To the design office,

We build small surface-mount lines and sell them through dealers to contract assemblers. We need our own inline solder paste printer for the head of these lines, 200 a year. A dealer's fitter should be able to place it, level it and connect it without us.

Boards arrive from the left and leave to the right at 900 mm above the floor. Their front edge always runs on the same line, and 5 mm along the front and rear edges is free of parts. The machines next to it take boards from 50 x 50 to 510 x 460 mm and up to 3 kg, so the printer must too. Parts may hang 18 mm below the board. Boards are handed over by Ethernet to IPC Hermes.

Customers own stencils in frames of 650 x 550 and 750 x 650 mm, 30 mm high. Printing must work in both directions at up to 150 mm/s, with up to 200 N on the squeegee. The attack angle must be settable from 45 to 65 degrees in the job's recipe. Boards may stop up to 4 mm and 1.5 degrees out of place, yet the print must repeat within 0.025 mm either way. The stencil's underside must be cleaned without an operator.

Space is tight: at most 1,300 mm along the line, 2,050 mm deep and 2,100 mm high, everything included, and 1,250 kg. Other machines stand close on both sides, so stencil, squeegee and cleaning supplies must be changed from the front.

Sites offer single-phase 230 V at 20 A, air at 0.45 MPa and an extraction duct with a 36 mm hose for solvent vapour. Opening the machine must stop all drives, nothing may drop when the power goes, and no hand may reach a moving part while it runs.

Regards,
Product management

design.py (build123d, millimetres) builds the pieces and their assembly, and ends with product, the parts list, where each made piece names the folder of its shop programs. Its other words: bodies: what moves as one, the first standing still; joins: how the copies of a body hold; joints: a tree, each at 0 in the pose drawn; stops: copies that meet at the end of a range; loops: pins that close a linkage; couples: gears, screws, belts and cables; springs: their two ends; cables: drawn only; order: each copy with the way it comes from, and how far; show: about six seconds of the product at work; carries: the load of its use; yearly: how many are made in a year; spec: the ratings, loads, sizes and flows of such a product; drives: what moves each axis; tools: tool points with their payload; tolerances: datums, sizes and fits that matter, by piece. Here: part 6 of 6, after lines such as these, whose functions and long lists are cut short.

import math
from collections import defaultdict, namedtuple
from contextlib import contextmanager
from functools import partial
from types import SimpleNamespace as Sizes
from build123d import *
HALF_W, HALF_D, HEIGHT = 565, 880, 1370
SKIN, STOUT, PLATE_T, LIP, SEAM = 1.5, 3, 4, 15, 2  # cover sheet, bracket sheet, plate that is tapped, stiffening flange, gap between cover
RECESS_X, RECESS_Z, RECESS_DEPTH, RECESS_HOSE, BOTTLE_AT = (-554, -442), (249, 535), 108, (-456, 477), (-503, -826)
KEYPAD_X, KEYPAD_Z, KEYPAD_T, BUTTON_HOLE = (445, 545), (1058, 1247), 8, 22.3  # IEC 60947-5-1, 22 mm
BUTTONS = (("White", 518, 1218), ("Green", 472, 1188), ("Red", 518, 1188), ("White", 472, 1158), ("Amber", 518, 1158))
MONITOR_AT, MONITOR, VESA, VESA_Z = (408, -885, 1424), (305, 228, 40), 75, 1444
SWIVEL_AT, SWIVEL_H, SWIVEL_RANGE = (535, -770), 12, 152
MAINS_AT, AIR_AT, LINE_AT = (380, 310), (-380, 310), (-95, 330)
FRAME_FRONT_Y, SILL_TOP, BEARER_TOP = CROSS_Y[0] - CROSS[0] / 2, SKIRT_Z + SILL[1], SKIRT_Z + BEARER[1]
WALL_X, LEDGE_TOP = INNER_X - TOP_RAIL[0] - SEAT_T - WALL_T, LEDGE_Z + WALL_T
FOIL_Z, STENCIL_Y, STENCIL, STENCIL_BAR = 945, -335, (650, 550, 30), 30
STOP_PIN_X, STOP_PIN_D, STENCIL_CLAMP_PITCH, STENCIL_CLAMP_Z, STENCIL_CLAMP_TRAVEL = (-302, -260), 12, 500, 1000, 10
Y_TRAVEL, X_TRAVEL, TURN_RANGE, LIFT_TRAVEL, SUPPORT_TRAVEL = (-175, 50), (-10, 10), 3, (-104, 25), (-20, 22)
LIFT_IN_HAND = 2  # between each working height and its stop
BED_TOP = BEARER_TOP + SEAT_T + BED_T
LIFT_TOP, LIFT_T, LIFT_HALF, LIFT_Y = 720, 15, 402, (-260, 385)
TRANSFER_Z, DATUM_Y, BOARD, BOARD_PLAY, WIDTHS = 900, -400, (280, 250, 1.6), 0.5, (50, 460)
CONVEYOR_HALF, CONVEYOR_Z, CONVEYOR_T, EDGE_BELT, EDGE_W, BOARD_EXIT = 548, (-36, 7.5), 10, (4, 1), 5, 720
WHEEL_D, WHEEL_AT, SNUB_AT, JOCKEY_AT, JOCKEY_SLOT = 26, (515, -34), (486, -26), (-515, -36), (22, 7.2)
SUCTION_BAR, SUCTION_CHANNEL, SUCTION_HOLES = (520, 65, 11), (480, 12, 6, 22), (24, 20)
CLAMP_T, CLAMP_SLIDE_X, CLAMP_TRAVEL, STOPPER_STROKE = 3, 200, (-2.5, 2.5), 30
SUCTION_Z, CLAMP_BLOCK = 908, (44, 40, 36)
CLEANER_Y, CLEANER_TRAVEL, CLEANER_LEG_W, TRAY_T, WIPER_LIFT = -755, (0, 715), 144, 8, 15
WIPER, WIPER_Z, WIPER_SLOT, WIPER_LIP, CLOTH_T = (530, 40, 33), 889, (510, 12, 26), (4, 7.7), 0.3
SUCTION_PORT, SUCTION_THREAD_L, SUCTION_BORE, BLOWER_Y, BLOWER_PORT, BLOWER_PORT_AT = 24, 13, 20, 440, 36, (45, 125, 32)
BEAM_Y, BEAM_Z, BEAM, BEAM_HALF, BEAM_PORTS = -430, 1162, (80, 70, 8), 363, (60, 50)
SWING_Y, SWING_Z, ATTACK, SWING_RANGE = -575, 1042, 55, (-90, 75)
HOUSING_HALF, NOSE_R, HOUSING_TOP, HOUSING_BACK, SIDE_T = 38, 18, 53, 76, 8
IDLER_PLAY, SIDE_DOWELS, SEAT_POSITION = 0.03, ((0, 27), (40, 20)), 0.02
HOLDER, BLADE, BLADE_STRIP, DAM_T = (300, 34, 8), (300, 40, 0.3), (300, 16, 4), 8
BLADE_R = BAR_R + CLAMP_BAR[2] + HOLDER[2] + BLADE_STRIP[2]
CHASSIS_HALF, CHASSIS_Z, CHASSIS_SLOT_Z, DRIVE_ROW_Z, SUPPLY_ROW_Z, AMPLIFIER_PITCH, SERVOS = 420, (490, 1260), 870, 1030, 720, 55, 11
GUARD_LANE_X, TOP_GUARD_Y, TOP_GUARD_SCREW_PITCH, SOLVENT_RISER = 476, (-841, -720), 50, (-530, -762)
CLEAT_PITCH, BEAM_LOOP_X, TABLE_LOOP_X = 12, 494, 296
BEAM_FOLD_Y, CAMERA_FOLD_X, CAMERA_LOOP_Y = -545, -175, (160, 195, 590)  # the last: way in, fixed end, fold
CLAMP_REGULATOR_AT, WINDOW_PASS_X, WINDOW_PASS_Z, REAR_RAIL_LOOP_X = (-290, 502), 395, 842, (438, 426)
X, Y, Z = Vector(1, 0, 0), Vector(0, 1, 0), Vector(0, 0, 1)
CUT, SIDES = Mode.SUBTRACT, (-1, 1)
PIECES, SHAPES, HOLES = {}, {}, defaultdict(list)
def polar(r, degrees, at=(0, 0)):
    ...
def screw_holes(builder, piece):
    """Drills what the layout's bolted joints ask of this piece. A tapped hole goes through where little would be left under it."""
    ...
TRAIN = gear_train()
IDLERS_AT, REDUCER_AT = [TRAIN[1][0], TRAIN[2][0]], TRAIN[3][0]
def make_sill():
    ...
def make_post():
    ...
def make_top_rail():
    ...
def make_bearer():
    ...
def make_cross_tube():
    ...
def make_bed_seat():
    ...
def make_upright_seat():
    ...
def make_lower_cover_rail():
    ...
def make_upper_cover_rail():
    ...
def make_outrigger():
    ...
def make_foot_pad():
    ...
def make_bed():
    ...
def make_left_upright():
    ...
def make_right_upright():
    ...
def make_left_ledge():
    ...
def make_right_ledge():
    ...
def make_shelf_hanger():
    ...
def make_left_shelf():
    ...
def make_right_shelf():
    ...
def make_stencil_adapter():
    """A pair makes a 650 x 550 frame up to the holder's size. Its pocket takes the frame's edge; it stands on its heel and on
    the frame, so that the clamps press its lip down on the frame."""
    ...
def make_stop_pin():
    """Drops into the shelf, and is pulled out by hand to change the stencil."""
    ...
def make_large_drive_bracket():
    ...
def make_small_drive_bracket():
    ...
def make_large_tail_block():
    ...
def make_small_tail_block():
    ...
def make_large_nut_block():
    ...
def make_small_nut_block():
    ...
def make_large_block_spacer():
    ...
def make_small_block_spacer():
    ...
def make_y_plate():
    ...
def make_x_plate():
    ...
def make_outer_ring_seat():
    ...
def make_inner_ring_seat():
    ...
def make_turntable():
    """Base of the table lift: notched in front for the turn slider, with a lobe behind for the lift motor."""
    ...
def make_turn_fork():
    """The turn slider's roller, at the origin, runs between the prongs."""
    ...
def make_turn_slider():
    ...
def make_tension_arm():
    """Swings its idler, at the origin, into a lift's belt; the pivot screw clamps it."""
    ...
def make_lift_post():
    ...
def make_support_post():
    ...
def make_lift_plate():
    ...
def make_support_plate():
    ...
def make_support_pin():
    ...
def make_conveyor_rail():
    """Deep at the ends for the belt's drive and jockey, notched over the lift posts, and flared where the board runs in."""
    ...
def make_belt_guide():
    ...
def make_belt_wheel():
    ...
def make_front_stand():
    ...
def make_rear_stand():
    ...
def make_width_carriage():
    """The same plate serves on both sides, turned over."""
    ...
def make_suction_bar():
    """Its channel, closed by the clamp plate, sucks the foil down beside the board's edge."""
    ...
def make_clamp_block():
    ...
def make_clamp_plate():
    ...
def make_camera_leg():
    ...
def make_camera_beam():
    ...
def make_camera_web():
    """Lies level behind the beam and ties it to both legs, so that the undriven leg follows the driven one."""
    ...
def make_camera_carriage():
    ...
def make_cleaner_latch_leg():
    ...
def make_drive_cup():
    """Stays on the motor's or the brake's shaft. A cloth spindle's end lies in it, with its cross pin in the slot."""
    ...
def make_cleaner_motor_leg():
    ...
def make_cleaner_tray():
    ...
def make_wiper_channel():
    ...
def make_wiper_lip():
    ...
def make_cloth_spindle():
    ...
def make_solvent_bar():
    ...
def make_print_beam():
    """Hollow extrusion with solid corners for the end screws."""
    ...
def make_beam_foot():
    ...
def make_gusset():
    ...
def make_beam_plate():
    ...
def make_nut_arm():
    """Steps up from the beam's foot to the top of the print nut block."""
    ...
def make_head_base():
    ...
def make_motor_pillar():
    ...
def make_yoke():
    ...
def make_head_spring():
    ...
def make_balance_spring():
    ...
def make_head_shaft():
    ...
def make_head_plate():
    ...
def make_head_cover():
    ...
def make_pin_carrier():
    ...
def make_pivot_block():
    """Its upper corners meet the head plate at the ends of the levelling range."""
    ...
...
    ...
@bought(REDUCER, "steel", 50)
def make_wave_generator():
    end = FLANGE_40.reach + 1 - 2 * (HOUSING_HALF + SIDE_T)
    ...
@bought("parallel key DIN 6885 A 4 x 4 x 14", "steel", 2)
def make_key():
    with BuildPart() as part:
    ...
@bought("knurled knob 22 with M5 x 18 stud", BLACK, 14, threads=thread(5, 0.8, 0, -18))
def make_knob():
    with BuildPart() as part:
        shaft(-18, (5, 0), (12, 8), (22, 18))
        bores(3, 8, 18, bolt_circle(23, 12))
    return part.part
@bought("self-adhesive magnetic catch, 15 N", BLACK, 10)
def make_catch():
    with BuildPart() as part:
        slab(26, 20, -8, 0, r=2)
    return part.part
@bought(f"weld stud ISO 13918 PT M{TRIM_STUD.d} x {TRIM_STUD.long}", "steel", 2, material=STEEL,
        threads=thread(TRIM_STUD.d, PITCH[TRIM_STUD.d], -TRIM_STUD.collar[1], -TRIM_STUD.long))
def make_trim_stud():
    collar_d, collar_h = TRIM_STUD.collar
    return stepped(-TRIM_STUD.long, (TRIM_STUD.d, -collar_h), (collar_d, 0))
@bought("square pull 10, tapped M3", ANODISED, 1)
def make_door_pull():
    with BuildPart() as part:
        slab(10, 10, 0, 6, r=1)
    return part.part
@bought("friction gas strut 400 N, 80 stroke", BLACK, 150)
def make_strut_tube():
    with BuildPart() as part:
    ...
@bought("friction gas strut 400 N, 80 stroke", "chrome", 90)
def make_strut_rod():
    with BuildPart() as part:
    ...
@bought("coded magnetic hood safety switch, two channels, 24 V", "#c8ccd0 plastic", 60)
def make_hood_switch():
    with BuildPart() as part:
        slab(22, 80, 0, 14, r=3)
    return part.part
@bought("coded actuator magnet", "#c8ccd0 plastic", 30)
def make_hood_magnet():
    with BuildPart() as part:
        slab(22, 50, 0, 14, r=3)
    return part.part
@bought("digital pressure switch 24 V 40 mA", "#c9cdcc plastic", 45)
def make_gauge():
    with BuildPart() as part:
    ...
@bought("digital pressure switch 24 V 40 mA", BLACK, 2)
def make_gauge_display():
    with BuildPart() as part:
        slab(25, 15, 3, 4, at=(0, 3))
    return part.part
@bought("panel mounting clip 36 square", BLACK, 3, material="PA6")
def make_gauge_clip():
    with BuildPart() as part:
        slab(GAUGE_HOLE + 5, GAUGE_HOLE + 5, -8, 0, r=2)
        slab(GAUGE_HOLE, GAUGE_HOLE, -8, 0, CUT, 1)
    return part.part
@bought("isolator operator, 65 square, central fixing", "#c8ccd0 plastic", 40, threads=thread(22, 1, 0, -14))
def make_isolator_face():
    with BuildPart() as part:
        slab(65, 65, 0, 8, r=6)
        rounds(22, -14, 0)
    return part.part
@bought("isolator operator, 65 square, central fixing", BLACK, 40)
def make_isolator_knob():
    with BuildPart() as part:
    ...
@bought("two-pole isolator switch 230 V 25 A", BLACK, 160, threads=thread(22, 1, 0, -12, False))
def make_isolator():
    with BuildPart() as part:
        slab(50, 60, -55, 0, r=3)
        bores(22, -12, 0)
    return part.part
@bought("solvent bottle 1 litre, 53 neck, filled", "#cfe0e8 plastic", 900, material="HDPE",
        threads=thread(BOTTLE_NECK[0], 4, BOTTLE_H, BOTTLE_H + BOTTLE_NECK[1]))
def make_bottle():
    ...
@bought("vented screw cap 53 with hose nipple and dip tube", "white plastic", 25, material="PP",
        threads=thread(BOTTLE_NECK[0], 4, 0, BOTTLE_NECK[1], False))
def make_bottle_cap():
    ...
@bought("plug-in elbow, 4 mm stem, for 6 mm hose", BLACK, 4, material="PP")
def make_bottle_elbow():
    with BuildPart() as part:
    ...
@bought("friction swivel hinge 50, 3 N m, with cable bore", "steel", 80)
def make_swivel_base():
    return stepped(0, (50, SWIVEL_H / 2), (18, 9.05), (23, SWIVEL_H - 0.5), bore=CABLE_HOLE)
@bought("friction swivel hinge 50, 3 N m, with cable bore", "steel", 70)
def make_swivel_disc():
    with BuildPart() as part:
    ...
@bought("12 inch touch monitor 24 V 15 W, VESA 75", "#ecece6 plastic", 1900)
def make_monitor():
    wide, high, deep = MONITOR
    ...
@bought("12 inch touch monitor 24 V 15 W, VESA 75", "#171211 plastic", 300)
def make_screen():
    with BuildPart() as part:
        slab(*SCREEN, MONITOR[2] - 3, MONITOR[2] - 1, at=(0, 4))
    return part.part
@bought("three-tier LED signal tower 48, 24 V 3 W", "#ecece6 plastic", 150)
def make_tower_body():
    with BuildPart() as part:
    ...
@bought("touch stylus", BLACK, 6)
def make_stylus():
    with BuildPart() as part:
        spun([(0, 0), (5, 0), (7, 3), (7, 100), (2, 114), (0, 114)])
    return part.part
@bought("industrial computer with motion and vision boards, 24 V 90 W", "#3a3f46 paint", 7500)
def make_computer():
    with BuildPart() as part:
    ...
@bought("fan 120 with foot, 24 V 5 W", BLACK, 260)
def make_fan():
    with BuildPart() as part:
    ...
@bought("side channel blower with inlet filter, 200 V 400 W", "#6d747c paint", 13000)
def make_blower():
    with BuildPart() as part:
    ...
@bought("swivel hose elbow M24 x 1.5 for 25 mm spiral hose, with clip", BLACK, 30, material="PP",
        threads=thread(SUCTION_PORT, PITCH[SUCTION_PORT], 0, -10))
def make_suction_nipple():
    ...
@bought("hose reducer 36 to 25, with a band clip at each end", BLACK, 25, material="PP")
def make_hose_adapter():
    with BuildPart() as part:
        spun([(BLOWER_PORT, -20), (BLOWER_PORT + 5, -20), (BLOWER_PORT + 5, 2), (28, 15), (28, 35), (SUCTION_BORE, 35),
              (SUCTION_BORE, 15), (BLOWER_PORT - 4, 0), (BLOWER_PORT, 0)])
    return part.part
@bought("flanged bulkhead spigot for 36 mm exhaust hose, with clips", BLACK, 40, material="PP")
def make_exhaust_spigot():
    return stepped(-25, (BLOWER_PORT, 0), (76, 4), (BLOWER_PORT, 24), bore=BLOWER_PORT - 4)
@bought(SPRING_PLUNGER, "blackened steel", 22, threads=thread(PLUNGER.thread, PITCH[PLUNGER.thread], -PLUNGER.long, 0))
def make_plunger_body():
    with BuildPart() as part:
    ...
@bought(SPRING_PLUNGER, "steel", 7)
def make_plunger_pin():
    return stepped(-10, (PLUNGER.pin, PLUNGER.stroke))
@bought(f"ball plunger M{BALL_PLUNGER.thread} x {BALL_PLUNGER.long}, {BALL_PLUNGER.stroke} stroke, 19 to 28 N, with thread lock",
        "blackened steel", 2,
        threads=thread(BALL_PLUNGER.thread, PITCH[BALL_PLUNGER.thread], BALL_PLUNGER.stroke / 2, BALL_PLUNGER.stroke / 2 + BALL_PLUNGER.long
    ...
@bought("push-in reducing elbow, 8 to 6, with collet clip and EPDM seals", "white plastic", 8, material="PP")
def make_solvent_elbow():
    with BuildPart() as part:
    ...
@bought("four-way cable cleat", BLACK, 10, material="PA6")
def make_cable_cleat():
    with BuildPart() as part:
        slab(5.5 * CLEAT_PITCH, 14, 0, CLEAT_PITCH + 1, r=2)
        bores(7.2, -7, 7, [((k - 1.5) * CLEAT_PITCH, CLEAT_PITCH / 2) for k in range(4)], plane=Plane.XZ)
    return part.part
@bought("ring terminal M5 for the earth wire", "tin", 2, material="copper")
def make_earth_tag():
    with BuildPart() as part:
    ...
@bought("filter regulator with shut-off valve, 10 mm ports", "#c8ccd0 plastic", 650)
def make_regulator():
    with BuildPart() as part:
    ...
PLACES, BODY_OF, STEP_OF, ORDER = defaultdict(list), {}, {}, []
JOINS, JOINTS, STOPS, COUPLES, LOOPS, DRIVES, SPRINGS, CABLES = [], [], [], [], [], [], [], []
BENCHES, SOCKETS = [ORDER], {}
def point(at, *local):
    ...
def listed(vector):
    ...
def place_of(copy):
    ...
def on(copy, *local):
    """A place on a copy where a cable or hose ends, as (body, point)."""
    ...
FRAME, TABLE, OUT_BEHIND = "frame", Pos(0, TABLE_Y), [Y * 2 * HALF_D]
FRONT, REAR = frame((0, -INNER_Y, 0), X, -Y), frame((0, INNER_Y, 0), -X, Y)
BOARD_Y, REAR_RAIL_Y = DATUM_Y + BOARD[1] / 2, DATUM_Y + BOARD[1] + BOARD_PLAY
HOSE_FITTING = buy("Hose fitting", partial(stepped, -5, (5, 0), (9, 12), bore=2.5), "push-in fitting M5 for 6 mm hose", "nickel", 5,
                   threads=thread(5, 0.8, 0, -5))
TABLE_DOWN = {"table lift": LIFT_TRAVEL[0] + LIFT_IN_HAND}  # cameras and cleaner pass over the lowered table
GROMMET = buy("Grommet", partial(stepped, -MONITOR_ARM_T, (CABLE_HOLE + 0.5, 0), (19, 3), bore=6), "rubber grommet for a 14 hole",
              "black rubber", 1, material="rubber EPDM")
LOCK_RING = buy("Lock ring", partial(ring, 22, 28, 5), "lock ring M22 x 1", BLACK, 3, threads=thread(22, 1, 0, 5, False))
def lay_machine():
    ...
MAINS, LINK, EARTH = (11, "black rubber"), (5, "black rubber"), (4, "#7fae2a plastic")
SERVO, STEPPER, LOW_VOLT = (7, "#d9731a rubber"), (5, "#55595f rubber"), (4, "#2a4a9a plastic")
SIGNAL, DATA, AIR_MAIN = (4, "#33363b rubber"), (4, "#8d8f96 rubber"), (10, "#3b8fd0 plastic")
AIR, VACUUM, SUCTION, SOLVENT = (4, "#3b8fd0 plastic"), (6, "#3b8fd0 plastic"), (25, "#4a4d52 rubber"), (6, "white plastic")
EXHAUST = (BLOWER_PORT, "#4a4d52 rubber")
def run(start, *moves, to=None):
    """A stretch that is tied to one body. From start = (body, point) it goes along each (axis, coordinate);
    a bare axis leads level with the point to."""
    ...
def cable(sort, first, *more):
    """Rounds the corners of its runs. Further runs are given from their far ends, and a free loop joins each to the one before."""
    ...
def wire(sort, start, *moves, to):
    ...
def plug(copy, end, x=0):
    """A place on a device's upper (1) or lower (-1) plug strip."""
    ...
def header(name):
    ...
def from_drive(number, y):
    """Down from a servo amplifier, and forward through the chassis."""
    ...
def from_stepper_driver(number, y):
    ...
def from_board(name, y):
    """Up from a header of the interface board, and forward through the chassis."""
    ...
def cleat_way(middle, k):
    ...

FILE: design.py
def wire_supply():
    amplifiers = [f"Servo amplifier-{k + 1}" for k in range(SERVOS)]
    wire(MAINS, (FRAME, (MAINS_AT[0], HALF_D + 60, MAINS_AT[1])), Y, to=plug("Mains terminal-1", 1))
    tags = [on(f"Earth tag-{k}", 0, 18, 2.5) for k in (1, 2, 3)]
    wire(EARTH, plug("Mains terminal-1", -1, -20), (Y, 690), (Z, 290), X, Z, Y, to=tags[0])
    wire(EARTH, plug("Mains terminal-1", -1, -13), (Y, 690), (Z, 400), (Y, 755), Z, Y, X, to=tags[1])
    wire(EARTH, plug("Mains terminal-1", -1, -6), (Y, 690), (Z, 400), X, (Y, 760), Z, Y, to=tags[2])
    wire(MAINS, plug("Mains terminal-1", -1, 10), (Y, 650), (X, GUARD_LANE_X), (Y, -780), Z, X, Y, to=on("Isolator-1", 18, -15, -55))
    wire(MAINS, on("Isolator-1", -12, 15, -55), (Y, -730), (Z, 590), Y, (Z, 820), X, Z, to=plug("Breaker-1", 1))
    for source, load, end, z in (("Breaker-1", "Noise filter-1", -1, 630), ("Noise filter-1", "Contactor-1", 1, 805),
                                 ("Contactor-1", "Contactor-2", -1, 645)):
        wire(LINK, plug(source, end), (Z, z), Y, X, Z, to=plug(load, end))
    wire(LINK, plug("Noise filter-1", 1, -20), (Z, 820), (X, 110), Y, Z, to=plug("Power supply-1", 1, -30))
    wire(LINK, plug("Contactor-2", 1), (Z, 850), (X, 402), Y, (Z, 1270), X, Z, to=plug("Fuse strip-1", 1, -360))
    wire(EARTH, plug("Mains terminal-1", -1, 20), (Y, 690), (Z, 420), (X, 440), (Y, 750), (Z, 1280), Y, X, Z, to=plug("Fuse strip-1", 1, -345))
    for load, x, lane in (("Noise filter-1", 20, -277.5), ("Power supply-1", -10, -112.5)):
        wire(EARTH, plug("Fuse strip-1", -1, lane), (Z, 825), Y, X, Z, to=plug(load, 1, x))
    for load in (*amplifiers, "Inverter-1"):
        for sort, x in ((LINK, 0), (EARTH, 12)):
            wire(sort, plug("Fuse strip-1", -1, x - place_of(load).position.X), (Z, 1155), Y, Z, to=plug(load, 1, x))
    wire(DATA, plug("Network switch-1", 1, 10), (Z, 805), X, Z, to=plug("Load amplifier-1", 1, 9))
    wire(DATA, plug("Load amplifier-1", 1, -9), (Z, 865), X, Y, Z, to=plug(amplifiers[0], -1, -12))
    for source, load in zip(amplifiers, amplifiers[1:]):
        wire(DATA, plug(source, -1, 12), (Z, 925), X, Z, to=plug(load, -1, -12))
    wire(DATA, plug(amplifiers[-1], -1, 12), (Z, 925), (X, -220), (Z, 1140), X, Y, Z, to=plug("Stepper driver-1", 1, -20))
    wire(DATA, plug("Stepper driver-1", 1, 20), (Z, 1140), X, Y, Z, to=plug("Inverter-1", 1, -22))
    for k, load in enumerate(("Safety relay-1", "Load amplifier-1", "Network switch-1")):
        wire(LOW_VOLT, plug("Power supply-1", -1, 30 - 12 * k), (Z, 636 - 8 * k), X, Y, Z, to=plug(load, -1, -8))
    wire(LOW_VOLT, plug("Power supply-1", -1, -6), (Z, 612), X, Z, Y, to=header("24 V"))
    wire(LOW_VOLT, plug("Power supply-1", 1, 30), (Z, 835), X, Y, Z, to=plug("Contactor-1", 1, -14))
    wire(LOW_VOLT, plug("Contactor-1", -1, -14), (Z, 632), X, Z, to=plug("Contactor-2", -1, 14))
    wire(LOW_VOLT, plug("Contactor-2", 1, -14), (Z, 875), (X, -300), Y, (Z, 1160), X, Z, to=plug("Stepper driver-1", 1))
    for fan, x in (("Fan-2", 18), ("Fan-3", 6)):
        wire(LOW_VOLT, plug("Power supply-1", 1, x), (Z, 812), Y, X, Z, to=on(fan, 37, 0, 130))
    wire(LOW_VOLT, plug("Power supply-1", -1, -18), (Z, 600), (Y, 730), (Z, 440), (X, GUARD_LANE_X), (Y, -800), (Z, 480), X, Z,
         to=on("Computer-1", 60, -48, 280))
    wire(DATA, plug("Network switch-1", -1, 8), (Z, 590), (Y, 740), (Z, 440), (X, -GUARD_LANE_X), (Y, -700), (X, -390), (Y, -770), (Z, 480),
         X, Z, to=on("Computer-1", -60, -18, 280))
    wire(DATA, plug("Network switch-1", -1, -15), (Z, 590), (Y, 766), Z, Y, to=on("Line socket-1", 0, 0, -12))
    wire(DATA, header("link"), (Y, 750), (Z, 430), (X, -GUARD_LANE_X), (Y, -700), (X, -390), (Y, -800), (Z, 480), X, Z,
         to=on("Computer-1", -60, -48, 280))
    for k, contactor in enumerate(("Contactor-2", "Contactor-1")):
        wire(SIGNAL, plug("Safety relay-1", 1, 6 * k - 9), (Z, 790 + 8 * k), (Y, 770 - 8 * k), X, Y, Z, to=plug(contactor, 1, 14))
    wire(LOW_VOLT, plug("Safety relay-1", -1, 8), (Z, 645), X, Z, Y, to=header("relay"))
    wire(LOW_VOLT, plug("Safety relay-1", -1), (Z, 595), (Y, 725), (Z, 370), X, Z, Y, to=plug("Dump valve-1", 1, 16))


def wire_controls():
    buttons = [point(FRONT, x, z, SKIN + KEYPAD_T - 40) for _, x, z in (BUTTONS[k] for k in (0, 2, 4, 3, 1))]
    for a, b in zip(buttons, buttons[1:]):
        wire(SIGNAL, (FRAME, a - X * 5), (Y, -830), X, Z, Y, to=(FRAME, b + X * 5))
    wire(LOW_VOLT, *from_board("keypad", 690), (Z, 600), (X, 550), (Y, -810), Z, X, Y, to=(FRAME, buttons[0] + X * 5))
    wire(LOW_VOLT, plug("Safety relay-1", 1, 3), (Z, 845), (Y, 682), (Z, 610), (X, 480), (Y, -805), Z, X, Y,
         to=on("Stop button base-1", 0, 0, -45))
    wire(SIGNAL, plug("Safety relay-1", -1, -4), (Z, 582), (Y, 790), (X, 490), (Y, -815), Z, X, Y, to=(FRAME, buttons[0] + Z * 7))
    wire(SIGNAL, plug("Safety relay-1", 1, 9), (Z, 845), (Y, 674), (Z, 610), (X, -550), (Y, -800), (Z, 1100), X, Y, Z,
         to=on("Hood switch-1", 0, -40, 7))
    wire(LOW_VOLT, *from_board("tower", 690), (Z, 1300), X, Y, Z, to=on("Tower body-1", 0, 0, 0))
    cable(LINK, run(on("Computer-1", 20, -18, 280), (Z, 500), (X, SWIVEL_AT[0]), (Z, HEIGHT - 20)),
          run(on("Monitor-1", SWIVEL_AT[0] - MONITOR_AT[0], 15, 0), (Y, SWIVEL_AT[1]), (Z, HEIGHT + 20)))
    wire(SIGNAL, header("fan"), (Y, 750), (Z, 420), (X, -GUARD_LANE_X), (Y, -672), (X, 40), Y, Z, to=on("Fan-1", 37, 0, 130))
    wire(SIGNAL, header("pump"), (Y, 750), (Z, 410), (X, -GUARD_LANE_X), (Y, -670), (Z, 330), X, Z, Y,
         to=plug("Solvent pump-1", 1, -15))
    wire(LOW_VOLT, header("valves"), (Y, 750), (Z, 400), (Y, 640), X, Z, Y, to=plug("Valve manifold-1", 1, -20))
    for k, source in enumerate((on("Regulator-1", -10, -25, 20), plug("Ejector-1", 1, 10))):
        wire(SIGNAL, header(f"gauge {k + 1}"), (Y, 760), (Z, 648 - 8 * k), X, Z, Y, to=on(f"Gauge-{k + 1}", -8, -9, -28))
        wire(AIR, source, (Y, 594 - 7 * k), (Z, 588), X, (Y, -780), Z, Y, to=on(f"Gauge-{k + 1}", 5, 8, -28))


def wire_table():
    """The loops roll beside and behind the table. Leads from the rails' ends come in through the uprights' large windows
    before they drop to the lift plate."""
    wire(SERVO, *from_drive(8, 590), (Z, 560), (X, -140), Z, (Y, 250), X, Y, to=SOCKETS["table y"])
    for k, (motor, y) in enumerate((("turn feed", -410), ("table x", -240))):
        lane = (X, cleat_way(TABLE_LOOP_X, k))
        cable(SERVO, run(*from_drive(6 + k, 590), (Z, 535 - 15 * k), lane, (Z, BED_TOP + CLEAT_PITCH / 2), (Y, y - 50)),
              run(SOCKETS[motor], lane, (Y, y)))
    cable(SERVO, run(*from_drive(5, 590), (Z, 550), (X, 435), (Z, 328), (Y, 50)),
          run(SOCKETS["table lift"], (Z, 328), (X, 345), (Y, 100)))
    cable(SERVO, run(*from_drive(9, 578), (Z, 540), (X, -222), (Z, 430), (Y, 70)),
          run(SOCKETS["support lift"], (Z, 555), (X, -222), (Y, 115)))
    under = LIFT_TOP - LIFT_T - 13
    to_lift = [(STEPPER, from_stepper_driver(3, 560), (SOCKETS["rail width"], (Y, 290))),
               (STEPPER, from_stepper_driver(2, 500), (SOCKETS["front conveyor"], (Y, -464), (Z, WINDOW_PASS_Z + 8), (X, -WINDOW_PASS_X - 10))),
               *[(SIGNAL, from_board(f"board {k}", 545 - 10 * k), (on(f"Optical sensor-{k}", 0, 0, 0), (Y, -458), *inward))
                 for k, inward in ((3, [(Z, WINDOW_PASS_Z), (X, -WINDOW_PASS_X)]), (2, []), (1, [(Z, WINDOW_PASS_Z), (X, WINDOW_PASS_X)]))],
               (AIR, (plug("Valve manifold-1", -1, 20), (Y, 450)), (on("Stopper body-1", 8, -STOPPER_STROKE + 16, 18), (X, 245), (Y, -445))),
               (VACUUM, (plug("Ejector-1", -1, 10), (Y, 450)), (SOCKETS["front suction"], (Z, 870), (Y, -485)))]
    for k, (sort, source, load) in enumerate(to_lift):
        lane = (X, 10 * k - 300)
        cable(sort, run(*source, (Z, 450 + 8 * k), lane, (Y, 130)), run(*load, (Z, 770 + 9 * k), lane, (Z, under), (Y, 170)))
    to_rear_rail = [(STEPPER, from_stepper_driver(1, 570), (SOCKETS["rear conveyor"], (Y, -75))),
                    (AIR, (plug("Clamp regulator-1", 1, 10), (X, -415), (Z, 380), (Y, -690), (X, -470), (Y, 455), (X, -320)),
                     (on("Clamp slide body-2", 8, 20, 12), (Y, -75))),
                    (VACUUM, (plug("Ejector-1", -1, -10), (Y, 420)), (SOCKETS["rear suction"], (Z, 870), (Y, -65)))]
    for k, (sort, source, load) in enumerate(to_rear_rail):
        fixed, moving = ((X, x - 8 * k) for x in REAR_RAIL_LOOP_X)
        cable(sort, run(*source, (Z, 630), fixed, (Y, -230)), run(*load, moving, (Z, 830), (Y, -180)))
    wire(AIR, plug("Valve manifold-1", -1, 10), (Y, 470), (Z, 390), (X, -470), (Y, -690), (X, -405), Y, Z, X,
         to=plug("Clamp regulator-1", 1, -10))
    wire(AIR, on("Clamp slide body-2", -8, 20, 12), (Y, -80), X, Y, to=on("Clamp slide body-1", 0, 20, 12))
    wire(AIR_MAIN, on("Air inlet-1", 0, 0, -12), Y, to=on("Regulator-1", 0, 25, AIR_AT[1] - BEARER_TOP - PLATE_T))
    wire(AIR_MAIN, on("Regulator-1", 25, 0, 66), X, Y, to=plug("Dump valve-1", 1))
    wire(AIR_MAIN, plug("Dump valve-1", -1, -10), Y, X, Z, to=plug("Valve manifold-1", 1, 30))
    wire(AIR, plug("Valve manifold-1", 1, 50), (Y, 595), X, Y, to=plug("Ejector-1", 1, -10))


def wire_gantries():
    """The cameras' loop rolls behind them; the cleaner's loops roll outside the uprights."""
    way_in_y, fixed_y, fold_y = CAMERA_LOOP_Y
    wire(SERVO, *from_drive(3, 600), Z, X, Y, to=SOCKETS["camera y"])
    cable(SERVO, run(*from_drive(4, 660), (Z, 800), (X, 495), (Y, way_in_y), (X, 410), (Y, fixed_y)),
          run(SOCKETS["camera x"], (X, 410), (Y, fold_y)))
    for k in (0, 1):
        lane, front = 422 + 10 * k, 182 - 8 * k
        cable(DATA, run(plug("Network switch-1", 1, 8 * k - 10), (Z, 845), (Y, 650 - 8 * k), (Z, 788), (X, 484 - 8 * k),
                        (Y, way_in_y + 8 + 8 * k), (X, lane), (Y, fixed_y)),
              run(("camera gantry", (CAMERA_FOLD_X, front, 925)), (X, lane), (Y, fold_y)),
              run(on(f"Camera-{k + 1}", 0, 20 * k, 34), (Y, front), (X, CAMERA_FOLD_X)))
    wire(SERVO, *from_drive(10, 590), Z, X, Y, to=SOCKETS["cleaner stroke"])
    fixed, moving = ((Z, 1035), (Y, -350)), ((Z, 955), (Y, -700))
    cable(STEPPER, run(*from_stepper_driver(4, 610), (Z, 765), (X, 520), *fixed),
          run(on("Stepper case-3", 0, 29, -27), (Z, 826), (Y, -665), (X, 520), *moving))
    cable(AIR, run(plug("Valve manifold-1", -1, -50), (Y, 440), (Z, 660), (X, -480), *fixed),
          run(on("Wiper cylinder-1", 0, 15, 6), (Y, -672), (X, -480), *moving))
    cable(SUCTION, run(on("Hose adapter-1", 0, 0, 35), (Y, 690), (Z, 430), (X, -420), (Y, 380), (Z, 760), (X, -500), (Z, 1028),
                       fixed[1]),
          run(on("Suction nipple-1", 0, 30, 24), (Y, -637), (X, -500), (Y, -726)))
    wire(EXHAUST, on("Blower-1", -BLOWER_PORT_AT[0], -BLOWER_PORT_AT[1], BLOWER_PORT_AT[2]), Y, to=on("Exhaust spigot-1", 0, 0, -25))
    wire(LINK, plug("Inverter-1", -1), (Z, 895), Y, (Z, 650), X, Z, to=on("Blower-1", 0, 45, 240))
    wire(SOLVENT, on("Bottle elbow-1", 14, 0, 51), (X, RECESS_HOSE[0]), Y, Z, to=on("Solvent pump-1", -16, -20, 70))
    cable(SOLVENT, run(on("Solvent pump-1", 16, 5, 70), (Z, 455), (X, SOLVENT_RISER[0]), (Y, SOLVENT_RISER[1]), (Z, 1035), (Y, -290)),
          run(on("Solvent elbow-1", 0, -20, -7), (Z, 856), (Y, -665), (X, SOLVENT_RISER[0]), (Z, 955), (Y, -600)))


def wire_head():
    """The beam's loop rolls on the right ledge."""
    wire(SERVO, *from_drive(11, 660), Z, X, Y, to=SOCKETS["print stroke"])
    to_beam = [(SERVO, from_drive(1, 670), (SOCKETS["head lift"], (Z, 1345)), []),
               (SERVO, from_drive(2, 658), (("beam", (-300, -485, 1115)),), [run(SOCKETS["swing"], (X, -140))]),
               (SIGNAL, (plug("Load amplifier-1", 1), (Z, 845), (Y, 646)), (("beam", (-288, -495, 1130)),),
                [run(on("Load pin-1", 0, 0, 25), (Y, -606), (X, -140))]),
               (SIGNAL, from_board("paste", 634), (on("Paste sensor-1", 0, 10, 30), (Y, -478), (X, 215)), [])]
    for k, (sort, source, load, further) in enumerate(to_beam):
        lane, top = (X, cleat_way(BEAM_LOOP_X, k)), [(Z, BEAM_Z + BEAM[1] + CLEAT_PITCH / 2), (Y, cleat_way(BEAM_Y, k))]
        cable(sort, run(*source, (Z, LEDGE_TOP + CLEAT_PITCH / 2), lane, (Y, -240)),
              run(*load, *(top if k else top[::-1]), lane, (Y, BEAM_FOLD_Y)), *further)
    for side, front, rear in ((-1, 1, 2), (1, 3, 4)):
        ports = [on(f"Stencil clamp cylinder-{k}", -10, side * y, 0) for k, y in ((rear, -8), (rear, 8), (front, 0))]
        wire(AIR, plug("Valve manifold-1", -1, 10 * side - 20), (Y, 465), (Z, 1090), X, Y, Z, to=ports[0])
        wire(AIR, ports[1], (Z, 1090), Y, Z, to=ports[2])
    wire(SIGNAL, *from_board("stencil", 680), X, Z, Y, to=on("Optical sensor-4", 16, 0, 5))


lay_machine()
for wiring in (wire_supply, wire_controls, wire_table, wire_gantries, wire_head):
    wiring()


def copies(piece, shape=None):
    """All copies of a piece in their places. A bought piece gets the holes of its bolted joints here."""
    if shape is None:
        with BuildPart() as part:
            add(SHAPES[piece]())
            screw_holes(part, piece)
        shape = part.part
    return [place * shape for place in PLACES[piece]]


if __name__ == "__main__":
    assembly = Compound(children=[
        *copies("Bearer", make_bearer()),  # Bearer
        *copies("Sill", make_sill()),  # Sill
        *copies("Post", make_post()),  # Post
        *copies("Top rail", make_top_rail()),  # Top rail
        *copies("Foot pad", make_foot_pad()),  # Foot pad
        *copies("Cross tube", make_cross_tube()),  # Cross tube
        *copies("Outrigger", make_outrigger()),  # Outrigger
        *copies("Lower cover rail", make_lower_cover_rail()),  # Lower cover rail
        *copies("Upper cover rail", make_upper_cover_rail()),  # Upper cover rail
        *copies("Bed seat", make_bed_seat()),  # Bed seat
        *copies("Upright seat", make_upright_seat()),  # Upright seat
        *copies("Bed", make_bed()),  # Bed
        *copies("Large drive bracket", make_large_drive_bracket()),  # Large drive bracket
        *copies("Large nut block", make_large_nut_block()),  # Large nut block
        *copies("Large tail block", make_large_tail_block()),  # Large tail block
        *copies("Large block spacer", make_large_block_spacer()),  # Large block spacer
        *copies("Y plate", make_y_plate()),  # Y plate
        *copies("X plate", make_x_plate()),  # X plate
        *copies("Small drive bracket", make_small_drive_bracket()),  # Small drive bracket
        *copies("Small nut block", make_small_nut_block()),  # Small nut block
        *copies("Small tail block", make_small_tail_block()),  # Small tail block
        *copies("Small block spacer", make_small_block_spacer()),  # Small block spacer
        *copies("Turn slider", make_turn_slider()),  # Turn slider
        *copies("Outer ring seat", make_outer_ring_seat()),  # Outer ring seat
        *copies("Inner ring seat", make_inner_ring_seat()),  # Inner ring seat
        *copies("Turntable", make_turntable()),  # Turntable
        *copies("Lift post", make_lift_post()),  # Lift post
        *copies("Turn fork", make_turn_fork()),  # Turn fork
        *copies("Tension arm", make_tension_arm()),  # Tension arm

        *copies("Lift plate", make_lift_plate()),  # Lift plate
        *copies("Front stand", make_front_stand()),  # Front stand
        *copies("Support post", make_support_post()),  # Support post
        *copies("Support plate", make_support_plate()),  # Support plate
        *copies("Support pin", make_support_pin()),  # Support pin
        *copies("Width carriage", make_width_carriage()),  # Width carriage
        *copies("Rear stand", make_rear_stand()),  # Rear stand
        *copies("Conveyor rail", make_conveyor_rail()),  # Conveyor rail
        *copies("Belt guide", make_belt_guide()),  # Belt guide
        *copies("Belt wheel", make_belt_wheel()),  # Belt wheel
        *copies("Clamp block", make_clamp_block()),  # Clamp block
        *copies("Suction bar", make_suction_bar()),  # Suction bar
        *copies("Clamp plate", make_clamp_plate()),  # Clamp plate
        *copies("Left upright", make_left_upright()),  # Left upright
        *copies("Right upright", make_right_upright()),  # Right upright
        *copies("Camera leg", make_camera_leg()),  # Camera leg
        *copies("Camera beam", make_camera_beam()),  # Camera beam
        *copies("Camera web", make_camera_web()),  # Camera web
        *copies("Camera carriage", make_camera_carriage()),  # Camera carriage
        *copies("Cleaner tray", make_cleaner_tray()),  # Cleaner tray
        *copies("Wiper channel", make_wiper_channel()),  # Wiper channel
        *copies("Wiper lip", make_wiper_lip()),  # Wiper lip
        *copies("Cleaner latch leg", make_cleaner_latch_leg()),  # Cleaner latch leg
        *copies("Cleaner motor leg", make_cleaner_motor_leg()),  # Cleaner motor leg
        *copies("Drive cup", make_drive_cup()),  # Drive cup
        *copies("Solvent bar", make_solvent_bar()),  # Solvent bar
        *copies("Left ledge", make_left_ledge()),  # Left ledge
        *copies("Shelf hanger", make_shelf_hanger()),  # Shelf hanger
        *copies("Left shelf", make_left_shelf()),  # Left shelf
        *copies("Right ledge", make_right_ledge()),  # Right ledge
        *copies("Right shelf", make_right_shelf()),  # Right shelf
        *copies("Stencil adapter", make_stencil_adapter()),  # Stencil adapter
        *copies("Stop pin", make_stop_pin()),  # Stop pin
        *copies("Print beam", make_print_beam()),  # Print beam
        *copies("Beam foot", make_beam_foot()),  # Beam foot
        *copies("Gusset", make_gusset()),  # Gusset
        *copies("Nut arm", make_nut_arm()),  # Nut arm
        *copies("Beam plate", make_beam_plate()),  # Beam plate
        *copies("Head base", make_head_base()),  # Head base
        *copies("Motor pillar", make_motor_pillar()),  # Motor pillar
        *copies("Head plate", make_head_plate()),  # Head plate
        *copies("Head shaft", make_head_shaft()),  # Head shaft
        *copies("Pin carrier", make_pin_carrier()),  # Pin carrier
        *copies("Gear housing", make_gear_housing()),  # Gear housing
        *copies("Swing shaft", make_swing_shaft()),  # Swing shaft
        *copies("Swing gear", make_swing_gear()),  # Swing gear
        *copies("Idler gear", make_idler_gear()),  # Idler gear
        *copies("Reducer side plate", make_reducer_side_plate()),  # Reducer side plate
        *copies("Motor side plate", make_motor_side_plate()),  # Motor side plate
        *copies("Swing arm", make_swing_arm()),  # Swing arm
        *copies("Clamp bar", make_clamp_bar()),  # Clamp bar
        *copies("Blade holder", make_blade_holder()),  # Blade holder
        *copies("Clamp strip", make_clamp_strip()),  # Clamp strip
        *copies("Squeegee", make_squeegee()),  # Squeegee
        *copies("End dam", make_end_dam()),  # End dam
        *copies("Pivot block", make_pivot_block()),  # Pivot block
        *copies("Pivot spacer", make_pivot_spacer()),  # Pivot spacer
        *copies("Head spring", make_head_spring()),  # Head spring
        *copies("Yoke", make_yoke()),  # Yoke
        *copies("Balance spring", make_balance_spring()),  # Balance spring
        *copies("Sensor bracket", make_sensor_bracket()),  # Sensor bracket
        *copies("Head cover", make_head_cover()),  # Head cover
        *copies("Cloth spindle", make_cloth_spindle()),  # Cloth spindle
        *copies("Guard", make_guard()),  # Guard
        *copies("Front tray", make_front_tray()),  # Front tray
        *copies("Top guard", make_top_guard()),  # Top guard
        *copies("Rear tray", make_rear_tray()),  # Rear tray
        *copies("Chassis", make_chassis()),  # Chassis
        *copies("Interface board", make_interface_board()),  # Interface board
        *copies("Left louvred cover", make_left_louvred_cover()),  # Left louvred cover
        *copies("Left plain cover", make_left_plain_cover()),  # Left plain cover
        *copies("Left side panel", make_left_side_panel()),  # Left side panel
        *copies("Shutter", make_shutter()),  # Shutter
        *copies("Left band", make_left_band()),  # Left band
        *copies("Left rear band", make_left_rear_band()),  # Left rear band
        *copies("Front cheek", make_front_cheek()),  # Front cheek
        *copies("Rear cheek", make_rear_cheek()),  # Rear cheek
        *copies("Rib", make_rib()),  # Rib
        *copies("Tower flange", make_tower_flange()),  # Tower flange
        *copies("Doubler", make_doubler()),  # Doubler
        *copies("Tower pole", make_tower_pole()),  # Tower pole
        *copies("Right louvred cover", make_right_louvred_cover()),  # Right louvred cover
        *copies("Right plain cover", make_right_plain_cover()),  # Right plain cover
        *copies("Right side panel", make_right_side_panel()),  # Right side panel
        *copies("Right band", make_right_band()),  # Right band
        *copies("Right rear band", make_right_rear_band()),  # Right rear band
        *copies("Flap", make_flap()),  # Flap
        *copies("Flap box", make_flap_box()),  # Flap box
        *copies("Keypad", make_keypad()),  # Keypad
        *copies("Switch plate", make_switch_plate()),  # Switch plate
        *copies("Left corner", make_left_corner()),  # Left corner
        *copies("Bottle recess", make_bottle_recess()),  # Bottle recess
        *copies("Right corner", make_right_corner()),  # Right corner
        *copies("Lower strip", make_lower_strip()),  # Lower strip
        *copies("Vent panel", make_vent_panel()),  # Vent panel
        *copies("Service door", make_service_door()),  # Service door
        *copies("Upper strip", make_upper_strip()),  # Upper strip
        *copies("Apron", make_apron()),  # Apron
        *copies("Lower rear cover", make_lower_rear_cover()),  # Lower rear cover
        *copies("Roof", make_roof()),  # Roof
        *copies("Hinge bar", make_hinge_bar()),  # Hinge bar
        *copies("Strut block", make_strut_block()),  # Strut block
        *copies("Hood", make_hood()),  # Hood
        *copies("Window frame", make_window_frame()),  # Window frame
        *copies("Hood cheek", make_hood_cheek()),  # Hood cheek
        *copies("Window", make_window()),  # Window
        *copies("Window trim", make_window_trim()),  # Window trim
        *copies("Handle", make_handle()),  # Handle
        *copies("Strut pin", make_strut_pin()),  # Strut pin
        *copies("Upper rear cover", make_upper_rear_cover()),  # Upper rear cover
        *copies("Monitor bracket", make_monitor_bracket()),  # Monitor bracket
        *copies("Foot"),  # Foot
        *copies("Foot nut"),  # Foot nut
        *copies("Cable cleat"),  # Cable cleat
        *copies("Dowel 4x10"),  # Dowel 4x10
        *copies("Table y rail"),  # Table y rail
        *copies("Table y guide block"),  # Table y guide block
        *copies("Large support housing"),  # Large support housing
        *copies("Large support rings"),  # Large support rings
        *copies("Large buffer"),  # Large buffer
        *copies("Table y ball screw"),  # Table y ball screw
        *copies("Table y ball nut"),  # Table y ball nut
        *copies("Bearing 6001 outer ring"),  # Bearing 6001 outer ring
        *copies("Bearing 6001 inner ring"),  # Bearing 6001 inner ring
        *copies("Large coupling"),  # Large coupling
        *copies("Servo 400 case"),  # Servo 400 case
        *copies("Servo 400 rotor"),  # Servo 400 rotor
        *copies("Table x rail"),  # Table x rail
        *copies("Table x guide block"),  # Table x guide block
        *copies("Table x ball screw"),  # Table x ball screw
        *copies("Table x ball nut"),  # Table x ball nut
        *copies("Servo 200 case"),  # Servo 200 case
        *copies("Servo 200 rotor"),  # Servo 200 rotor
        *copies("Turn rail"),  # Turn rail
        *copies("Turn guide block"),  # Turn guide block
        *copies("Small support housing"),  # Small support housing
        *copies("Small support rings"),  # Small support rings
        *copies("Small buffer"),  # Small buffer
        *copies("Turn feed ball screw"),  # Turn feed ball screw
        *copies("Turn feed ball nut"),  # Turn feed ball nut
        *copies("Bearing 608 outer ring"),  # Bearing 608 outer ring
        *copies("Bearing 608 inner ring"),  # Bearing 608 inner ring
        *copies("Small coupling"),  # Small coupling
        *copies("Servo 100 case"),  # Servo 100 case
        *copies("Servo 100 rotor"),  # Servo 100 rotor
        *copies("Cam follower"),  # Cam follower
        *copies("Ball plunger"),  # Ball plunger
        *copies("Roller ring outer"),  # Roller ring outer
        *copies("Roller ring inner"),  # Roller ring inner
        *copies("Large washer M8"),  # Large washer M8
        *copies("Braked servo 400 case"),  # Braked servo 400 case
        *copies("Braked servo 400 rotor"),  # Braked servo 400 rotor
        *copies("Pulley 30x14"),  # Pulley 30x14
        *copies("Table lift ball screw"),  # Table lift ball screw
        *copies("Table lift ball nut"),  # Table lift ball nut
        *copies("Pulley 60x16"),  # Pulley 60x16
        *copies("Table lift belt"),  # Table lift belt
        *copies("Tension stud"),  # Tension stud
        *copies("Tension roller"),  # Tension roller
        *copies("Collar 20"),  # Collar 20
        *copies("Ball bushing 20"),  # Ball bushing 20
        *copies("Ball bushing 16"),  # Ball bushing 16
        *copies("Braked servo 200 case"),  # Braked servo 200 case
        *copies("Braked servo 200 rotor"),  # Braked servo 200 rotor
        *copies("Support lift ball screw"),  # Support lift ball screw
        *copies("Support lift ball nut"),  # Support lift ball nut
        *copies("Pulley 60x10"),  # Pulley 60x10
        *copies("Support lift belt"),  # Support lift belt
        *copies("Collar 16"),  # Collar 16
        *copies("Large washer M6"),  # Large washer M6
        *copies("Magnet"),  # Magnet
        *copies("Width rail"),  # Width rail
        *copies("Width guide block"),  # Width guide block
        *copies("Rail width ball screw"),  # Rail width ball screw
        *copies("Rail width ball nut"),  # Rail width ball nut
        *copies("Width stepper case"),  # Width stepper case
        *copies("Width stepper rotor"),  # Width stepper rotor
        *copies("Pulley 30x8"),  # Pulley 30x8
        *copies("Rail width belt"),  # Rail width belt
        *copies("Stepper case"),  # Stepper case
        *copies("Stepper rotor"),  # Stepper rotor
        *copies("Edge belt"),  # Edge belt
        *copies("Nose stud"),  # Nose stud
        *copies("Nose roller"),  # Nose roller
        *copies("Idler stud"),  # Idler stud
        *copies("Idler roller"),  # Idler roller
        *copies("Washer M6"),  # Washer M6
        *copies("Nut M6"),  # Nut M6
        *copies("Hose fitting"),  # Hose fitting
        *copies("Optical sensor"),  # Optical sensor
        *copies("Stopper body"),  # Stopper body
        *copies("Stopper pin"),  # Stopper pin
        *copies("Clamp slide body"),  # Clamp slide body
        *copies("Clamp slide table"),  # Clamp slide table
        *copies("Work board"),  # Work board
        *copies("Gantry rail"),  # Gantry rail
        *copies("Gantry guide block"),  # Gantry guide block
        *copies("Dowel 8x32"),  # Dowel 8x32
        *copies("Camera y ball screw"),  # Camera y ball screw
        *copies("Camera y ball nut"),  # Camera y ball nut
        *copies("Camera rail"),  # Camera rail
        *copies("Camera guide block"),  # Camera guide block
        *copies("Camera x ball screw"),  # Camera x ball screw
        *copies("Camera x ball nut"),  # Camera x ball nut
        *copies("Camera"),  # Camera
        *copies("Cleaner stroke ball screw"),  # Cleaner stroke ball screw
        *copies("Cleaner stroke ball nut"),  # Cleaner stroke ball nut
        *copies("Wiper cylinder"),  # Wiper cylinder
        *copies("Wiper rod plate"),  # Wiper rod plate
        *copies("Suction nipple"),  # Suction nipple
        *copies("Plunger body"),  # Plunger body
        *copies("Plunger pin"),  # Plunger pin
        *copies("Drag brake case"),  # Drag brake case
        *copies("Drag brake rotor"),  # Drag brake rotor
        *copies("Solvent elbow"),  # Solvent elbow
        *copies("Stencil clamp cylinder"),  # Stencil clamp cylinder
        *copies("Stencil clamp rod plate"),  # Stencil clamp rod plate
        *copies("Stencil frame"),  # Stencil frame
        *copies("Stencil foil"),  # Stencil foil
        *copies("Print rail"),  # Print rail
        *copies("Print guide block"),  # Print guide block
        *copies("Print stroke ball screw"),  # Print stroke ball screw
        *copies("Print stroke ball nut"),  # Print stroke ball nut
        *copies("Pillar washer"),  # Pillar washer
        *copies("Head lift ball screw"),  # Head lift ball screw
        *copies("Head lift ball nut"),  # Head lift ball nut
        *copies("Head lift belt"),  # Head lift belt
        *copies("Braked servo 100 case"),  # Braked servo 100 case
        *copies("Braked servo 100 rotor"),  # Braked servo 100 rotor
        *copies("Key"),  # Key
        *copies("Bush 8x16"),  # Bush 8x16
        *copies("Bearing 6900 outer ring"),  # Bearing 6900 outer ring
        *copies("Bearing 6900 inner ring"),  # Bearing 6900 inner ring
        *copies("Reducer case"),  # Reducer case
        *copies("Reducer output"),  # Reducer output
        *copies("Wave generator"),  # Wave generator
        *copies("Spring pin 4x24"),  # Spring pin 4x24
        *copies("Knob"),  # Knob
        *copies("Bearing 6801 outer ring"),  # Bearing 6801 outer ring
        *copies("Bearing 6801 inner ring"),  # Bearing 6801 inner ring
        *copies("Load pin"),  # Load pin
        *copies("Bush 16x40"),  # Bush 16x40
        *copies("Paste sensor"),  # Paste sensor
        *copies("Bush 6x4"),  # Bush 6x4
        *copies("Cloth roll"),  # Cloth roll
        *copies("Cloth"),  # Cloth
        *copies("Computer"),  # Computer
        *copies("Fan"),  # Fan
        *copies("Solvent pump"),  # Solvent pump
        *copies("Clamp regulator"),  # Clamp regulator
        *copies("Blower"),  # Blower
        *copies("Hose adapter"),  # Hose adapter
        *copies("Regulator"),  # Regulator
        *copies("Dump valve"),  # Dump valve
        *copies("Valve manifold"),  # Valve manifold
        *copies("Ejector"),  # Ejector
        *copies("Mains terminal"),  # Mains terminal
        *copies("Earth tag"),  # Earth tag
        *copies("Servo amplifier"),  # Servo amplifier
        *copies("Fuse strip"),  # Fuse strip
        *copies("Stepper driver"),  # Stepper driver
        *copies("Inverter"),  # Inverter
        *copies("Breaker"),  # Breaker
        *copies("Noise filter"),  # Noise filter
        *copies("Contactor"),  # Contactor
        *copies("Power supply"),  # Power supply
        *copies("Safety relay"),  # Safety relay
        *copies("Load amplifier"),  # Load amplifier
        *copies("Network switch"),  # Network switch
        *copies("Standoff"),  # Standoff
        *copies("Gauge"),  # Gauge
        *copies("Gauge display"),  # Gauge display
        *copies("Gauge clip"),  # Gauge clip
        *copies("Hood switch"),  # Hood switch
        *copies("Sleeve grommet"),  # Sleeve grommet
        *copies("Tower neck"),  # Tower neck
        *copies("Tower body"),  # Tower body
        *copies("Green lamp"),  # Green lamp
        *copies("Amber lamp"),  # Amber lamp
        *copies("Red lamp"),  # Red lamp
        *copies("Tower cap"),  # Tower cap
        *copies("Door hinge leaf"),  # Door hinge leaf
        *copies("Door hinge wing"),  # Door hinge wing
        *copies("Catch"),  # Catch
        *copies("Door pull"),  # Door pull
        *copies("Port cap"),  # Port cap
        *copies("White button"),  # White button
        *copies("White button cap"),  # White button cap
        *copies("Green button"),  # Green button
        *copies("Green button cap"),  # Green button cap
        *copies("Red button"),  # Red button
        *copies("Red button cap"),  # Red button cap
        *copies("Amber button"),  # Amber button
        *copies("Amber button cap"),  # Amber button cap
        *copies("Stop button base"),  # Stop button base
        *copies("Stop button"),  # Stop button
        *copies("Lock ring"),  # Lock ring
        *copies("Isolator face"),  # Isolator face
        *copies("Isolator knob"),  # Isolator knob
        *copies("Isolator"),  # Isolator
        *copies("Hole plug"),  # Hole plug
        *copies("Swivel base"),  # Swivel base
        *copies("Swivel disc"),  # Swivel disc
        *copies("Grommet"),  # Grommet
        *copies("Bottle"),  # Bottle
        *copies("Bottle cap"),  # Bottle cap
        *copies("Bottle elbow"),  # Bottle elbow
        *copies("Spacer"),  # Spacer
        *copies("Mains gland"),  # Mains gland
        *copies("Gland nut"),  # Gland nut
        *copies("Air inlet"),  # Air inlet
        *copies("Line socket"),  # Line socket
        *copies("Exhaust spigot"),  # Exhaust spigot
        *copies("Hood pad"),  # Hood pad
        *copies("Hood magnet"),  # Hood magnet
        *copies("Strut tube"),  # Strut tube
        *copies("Strut rod"),  # Strut rod
        *copies("Hood hinge leaf"),  # Hood hinge leaf
        *copies("Hood hinge wing"),  # Hood hinge wing
        *copies("Monitor"),  # Monitor
        *copies("Screen"),  # Screen
        *copies("Stylus"),  # Stylus
        *copies("Button screw M3x5"),  # Button screw M3x5
        *copies("Button screw M3x8"),  # Button screw M3x8
        *copies("Button screw M4x10"),  # Button screw M4x10
        *copies("Button screw M4x14"),  # Button screw M4x14
        *copies("Button screw M4x30"),  # Button screw M4x30
        *copies("Button screw M4x6"),  # Button screw M4x6
        *copies("Button screw M4x8"),  # Button screw M4x8
        *copies("Button screw M5x10"),  # Button screw M5x10
        *copies("Button screw M5x16"),  # Button screw M5x16
        *copies("Button screw M5x25"),  # Button screw M5x25
        *copies("Cap screw M3x10"),  # Cap screw M3x10
        *copies("Cap screw M3x16"),  # Cap screw M3x16
        *copies("Cap screw M3x30"),  # Cap screw M3x30
        *copies("Cap screw M3x8"),  # Cap screw M3x8
        *copies("Cap screw M4x10"),  # Cap screw M4x10
        *copies("Cap screw M4x12"),  # Cap screw M4x12
        *copies("Cap screw M4x14"),  # Cap screw M4x14
        *copies("Cap screw M4x16"),  # Cap screw M4x16
        *copies("Cap screw M4x20"),  # Cap screw M4x20
        *copies("Cap screw M4x25"),  # Cap screw M4x25
        *copies("Cap screw M4x35"),  # Cap screw M4x35
        *copies("Cap screw M4x40"),  # Cap screw M4x40
        *copies("Cap screw M4x55"),  # Cap screw M4x55
        *copies("Cap screw M4x6"),  # Cap screw M4x6
        *copies("Cap screw M5x10"),  # Cap screw M5x10
        *copies("Cap screw M5x12"),  # Cap screw M5x12
        *copies("Cap screw M5x16"),  # Cap screw M5x16
        *copies("Cap screw M5x20"),  # Cap screw M5x20
        *copies("Cap screw M5x22"),  # Cap screw M5x22
        *copies("Cap screw M5x55"),  # Cap screw M5x55
        *copies("Cap screw M5x8"),  # Cap screw M5x8
        *copies("Cap screw M6x12"),  # Cap screw M6x12
        *copies("Cap screw M6x20"),  # Cap screw M6x20
        *copies("Cap screw M6x22"),  # Cap screw M6x22
        *copies("Cap screw M6x35"),  # Cap screw M6x35
        *copies("Cap screw M6x45"),  # Cap screw M6x45
        *copies("Cap screw M8x30"),  # Cap screw M8x30
        *copies("Cap screw M8x35"),  # Cap screw M8x35
        *copies("Cap screw M8x40"),  # Cap screw M8x40
        *copies("Clinch nut M4"),  # Clinch nut M4
        *copies("Clinch nut M5"),  # Clinch nut M5
        *copies("Countersunk screw M3x14"),  # Countersunk screw M3x14
        *copies("Countersunk screw M3x8"),  # Countersunk screw M3x8
        *copies("Trim stud"),  # Trim stud
        *copies("Countersunk screw M4x16"),  # Countersunk screw M4x16
        *copies("Set screw M3x5"),  # Set screw M3x5
        *copies("Set screw M4x4"),  # Set screw M4x4
        *copies("Set screw M4x6"),  # Set screw M4x6
        *copies("Truss screw M6x10"),  # Truss screw M6x10
    ])

ALIGNED_Y, OVERRUN, ROLL_ROOM, PRINT_FORCE, SQUEEZE = STENCIL_Y - BOARD_Y, 8, 40, 200, 4
BOARD_UP = SUCTION_Z + SUCTION_BAR[2] + CLAMP_T - TRANSFER_Z - BOARD[2]  # flush with the clamp plates
EDGE_DROP = polar(BLADE_R + BLADE[2], ATTACK)[0] + polar(BLADE[1] / 2, ATTACK)[1]
EDGE_LEAD = polar(BLADE_R + BLADE[2], ATTACK)[1] - polar(BLADE[1] / 2, ATTACK)[0]
# the edge lands behind the paste roll, 17 mm inside the clamp plate, and stops just past the board
TO_FRONT, TO_BACK = ([round(STENCIL_Y - SWING_Y + way * (along - EDGE_LEAD))
                      for along in (-BOARD[1] / 2 - OVERRUN - ROLL_ROOM, BOARD[1] / 2 + OVERRUN)] for way in SIDES)
BELT_TURN = math.degrees(1 / (WHEEL_D / 2 + EDGE_BELT[1] / 2))  # of the drive wheel, for each mm of feed
BLADE_DOWN = {"head lift": round(FOIL_Z + FOIL_T + EDGE_DROP - SWING_Z - SQUEEZE, 2), "head float": SQUEEZE}  # 110 N
BLADE_UP = {"head lift": 0, "head float": 0}
TRAIN_SEATS = {  # the bores that set the swing gears' centres
    "Gear housing": [*[(*spot, GEAR_X - 4) for spot in IDLERS_AT], *[(*spot, 3 - HOUSING_HALF) for spot in SIDE_DOWELS]],
    "Reducer side plate": [(*centre, 3) for centre, _, _ in TRAIN],
    "Motor side plate": [(*spot, -3) for spot in ((0, 0), *SIDE_DOWELS)],
}
product = {
    "name": "Compact solder paste printer",
    "yearly": 200,
    "pieces": PIECES,
    "bodies": {body: [copy for copy in BODY_OF if BODY_OF[copy] == body] for body in dict.fromkeys(BODY_OF.values())},
    "joins": JOINS,
    "joints": JOINTS,
    "stops": STOPS,
    "loops": LOOPS,
    "couples": COUPLES,
    "springs": SPRINGS,
    "drives": DRIVES,
    "tolerances": {piece: {"features": [{"at": listed(at), "position": SEAT_POSITION} for at in seats]}
                   for piece, seats in TRAIN_SEATS.items()},
    "tools": [{"on": "Support plate-1", "at": [0, BOARD_Y, TRANSFER_Z], "payload_kg": 3},
              {"on": "Squeegee-1", "at": listed(place_of("Squeegee-1").position), "payload_kg": 0.5}],
    # Supply rails
    #   230 V, 20 A: gland, mains terminal, isolator, earth-leakage breaker, noise filter
    #   earth: a wire each from the terminal to base, chassis, the isolator's pillar and the fuse strip's earth bar, and from that bar
    #     to filter, power supply, every amplifier and the inverter; other covers through their screws' bare seats
    #   230 V drives, 16 A of that: filter, two contactors in series, fuse strip, and a 5 A way to each amplifier and to the inverter
    #   24 V, 20 A: power supply, to computer, network switch, safety relay, load amplifier, interface board and both rear fans
    #   24 V steppers, 5 A of that: power supply, the other two poles of both contactors, stepper driver
    #   24 V valves and solvent pump, 0.4 A: interface board, a contact of the safety relay, and back to the board
    #   5 V, 0.1 A: regulator on the interface board;  air, 0.45 MPa: inlet, regulator, dump valve, valve manifold, ejector
    #   air to the board clamp, 0.1 to 0.45 MPa (23 to 100 N): its valve, clamp regulator, both clamp slides
    # Network: computer, switch, load amplifier, the eleven servo amplifiers, stepper driver, inverter, in one chain
    # Servos: one orange hybrid cable each carries phases (8.4 A peak), the motor case's earth, encoder and brake, from amplifier
    #   1 head lift (brake), 2 swing, 3 camera y, 4 camera x, 5 table lift (brake), 6 table turn, 7 table x, 8 table y,
    #   9 support lift (brake), 10 cleaner stroke, 11 print stroke
    # Steppers: a grey cable each from the stepper driver: 1 rear conveyor, 2 front conveyor, 3 rail width, 4 cloth take-up
    # Safety relay: stop button and hood switch in. Either opens its four contacts: both contactors drop (servos, blower, steppers),
    #   the dump valve vents all cylinders, and valves and pump lose their rail, which the board reports to the computer.
    #   The contactors' mirror contacts come back in their coils' cables. The relay closes again only on its reset input,
    #   which a cable of its own leads to the second contact of the upper white button
    # Interface board: a cable from each header to three board sensors, stencil and paste sensor, both gauges, keypad, tower,
    #   valves, solvent pump and fan, and its link to the computer;  cameras: network switch;  load pin: load amplifier;  monitor: computer
    # Line: boards are handed over by Ethernet (IPC Hermes), from the rear socket through the network switch
    "cables": CABLES,
    "order": ORDER,

    "show": [
        # the board is stopped, lifted and clamped
        {"move": {"board stop": STOPPER_STROKE, "support lift": BOARD_UP,
                  **{f"stencil clamp {k}": STENCIL_CLAMP_TRAVEL for k in (1, 2, 3, 4)}}, "seconds": 0.5},
        {"move": {"board clamp": -BOARD_PLAY, **TABLE_DOWN}, "seconds": 0.4},
        # the cameras read the marks, and the table aligns the board
        {"move": {"camera y": -560, "camera x": -120}, "seconds": 0.5},
        {"move": {"camera y": -400, "camera x": 120}, "seconds": 0.5},
        {"move": {"camera y": 0, "camera x": 0, "table y": ALIGNED_Y, "table x": 3, "turn feed": 2}, "seconds": 0.5},
        # it prints to the back, swings the blade over the paste roll, and prints to the front
        {"move": {"table lift": LIFT_TRAVEL[1] - LIFT_IN_HAND, **BLADE_DOWN, "print stroke": TO_BACK[0]}, "seconds": 0.5},
        {"move": {"print stroke": TO_BACK[1]}, "seconds": 1.2},
        {"move": BLADE_UP, "seconds": 0.4},
        {"move": {"swing": -2 * ATTACK, "print stroke": TO_FRONT[0]}, "seconds": 0.4},
        {"move": BLADE_DOWN, "seconds": 0.4},
        {"move": {"print stroke": TO_FRONT[1]}, "seconds": 1.2},
        # the board drops away, and the cleaner wipes the stencil
        {"move": {**BLADE_UP, **TABLE_DOWN}, "seconds": 0.4},
        {"move": {"cleaner stroke": 240, "print stroke": 0, "swing": 0, "table y": 0, "table x": 0, "turn feed": 0},
         "seconds": 0.4},
        {"move": {"wiper": WIPER_LIFT}, "seconds": 0.2},
        {"move": {"cleaner stroke": 600, "cloth take-up": -90, "cloth supply": -90}, "seconds": 1},
        {"move": {"wiper": 0, "board clamp": 0, "board stop": 0}, "seconds": 0.2},
        {"move": {"cleaner stroke": 0, "support lift": 0}, "seconds": 0.5},
        # the board leaves to the right
        {"move": {"table lift": 0, "table x": X_TRAVEL[1]}, "seconds": 0.4},
        {"move": {"board feed": BOARD_EXIT,
                  **dict.fromkeys(("front conveyor", "rear conveyor"), round(BOARD_EXIT * BELT_TURN))}, "seconds": 1},
    ],
    "carries": [{"on": ["Support plate-1"], "newtons": PRINT_FORCE}],
    "spec": {
        "size": [None, None, 1878],  # to the top of the signal tower
        "grams": 1100000,
        "volts": 230,
        "watts": 3600,  # an estimate
        "flows": [{"of": "air", "in": [0, CLEANER_Y, WIPER_Z + WIPER[2] - 10],
                   "out": listed(point(place_of("Suction nipple-1"), 0, 0, 5)), "bore": 10}],
        "mates": [["Monitor bracket-1", "VESA 75"]],
        "loads": [{"on": "Blade holder-1", "newtons": PRINT_FORCE, "way": [0, 0, 1]}],
    },
}
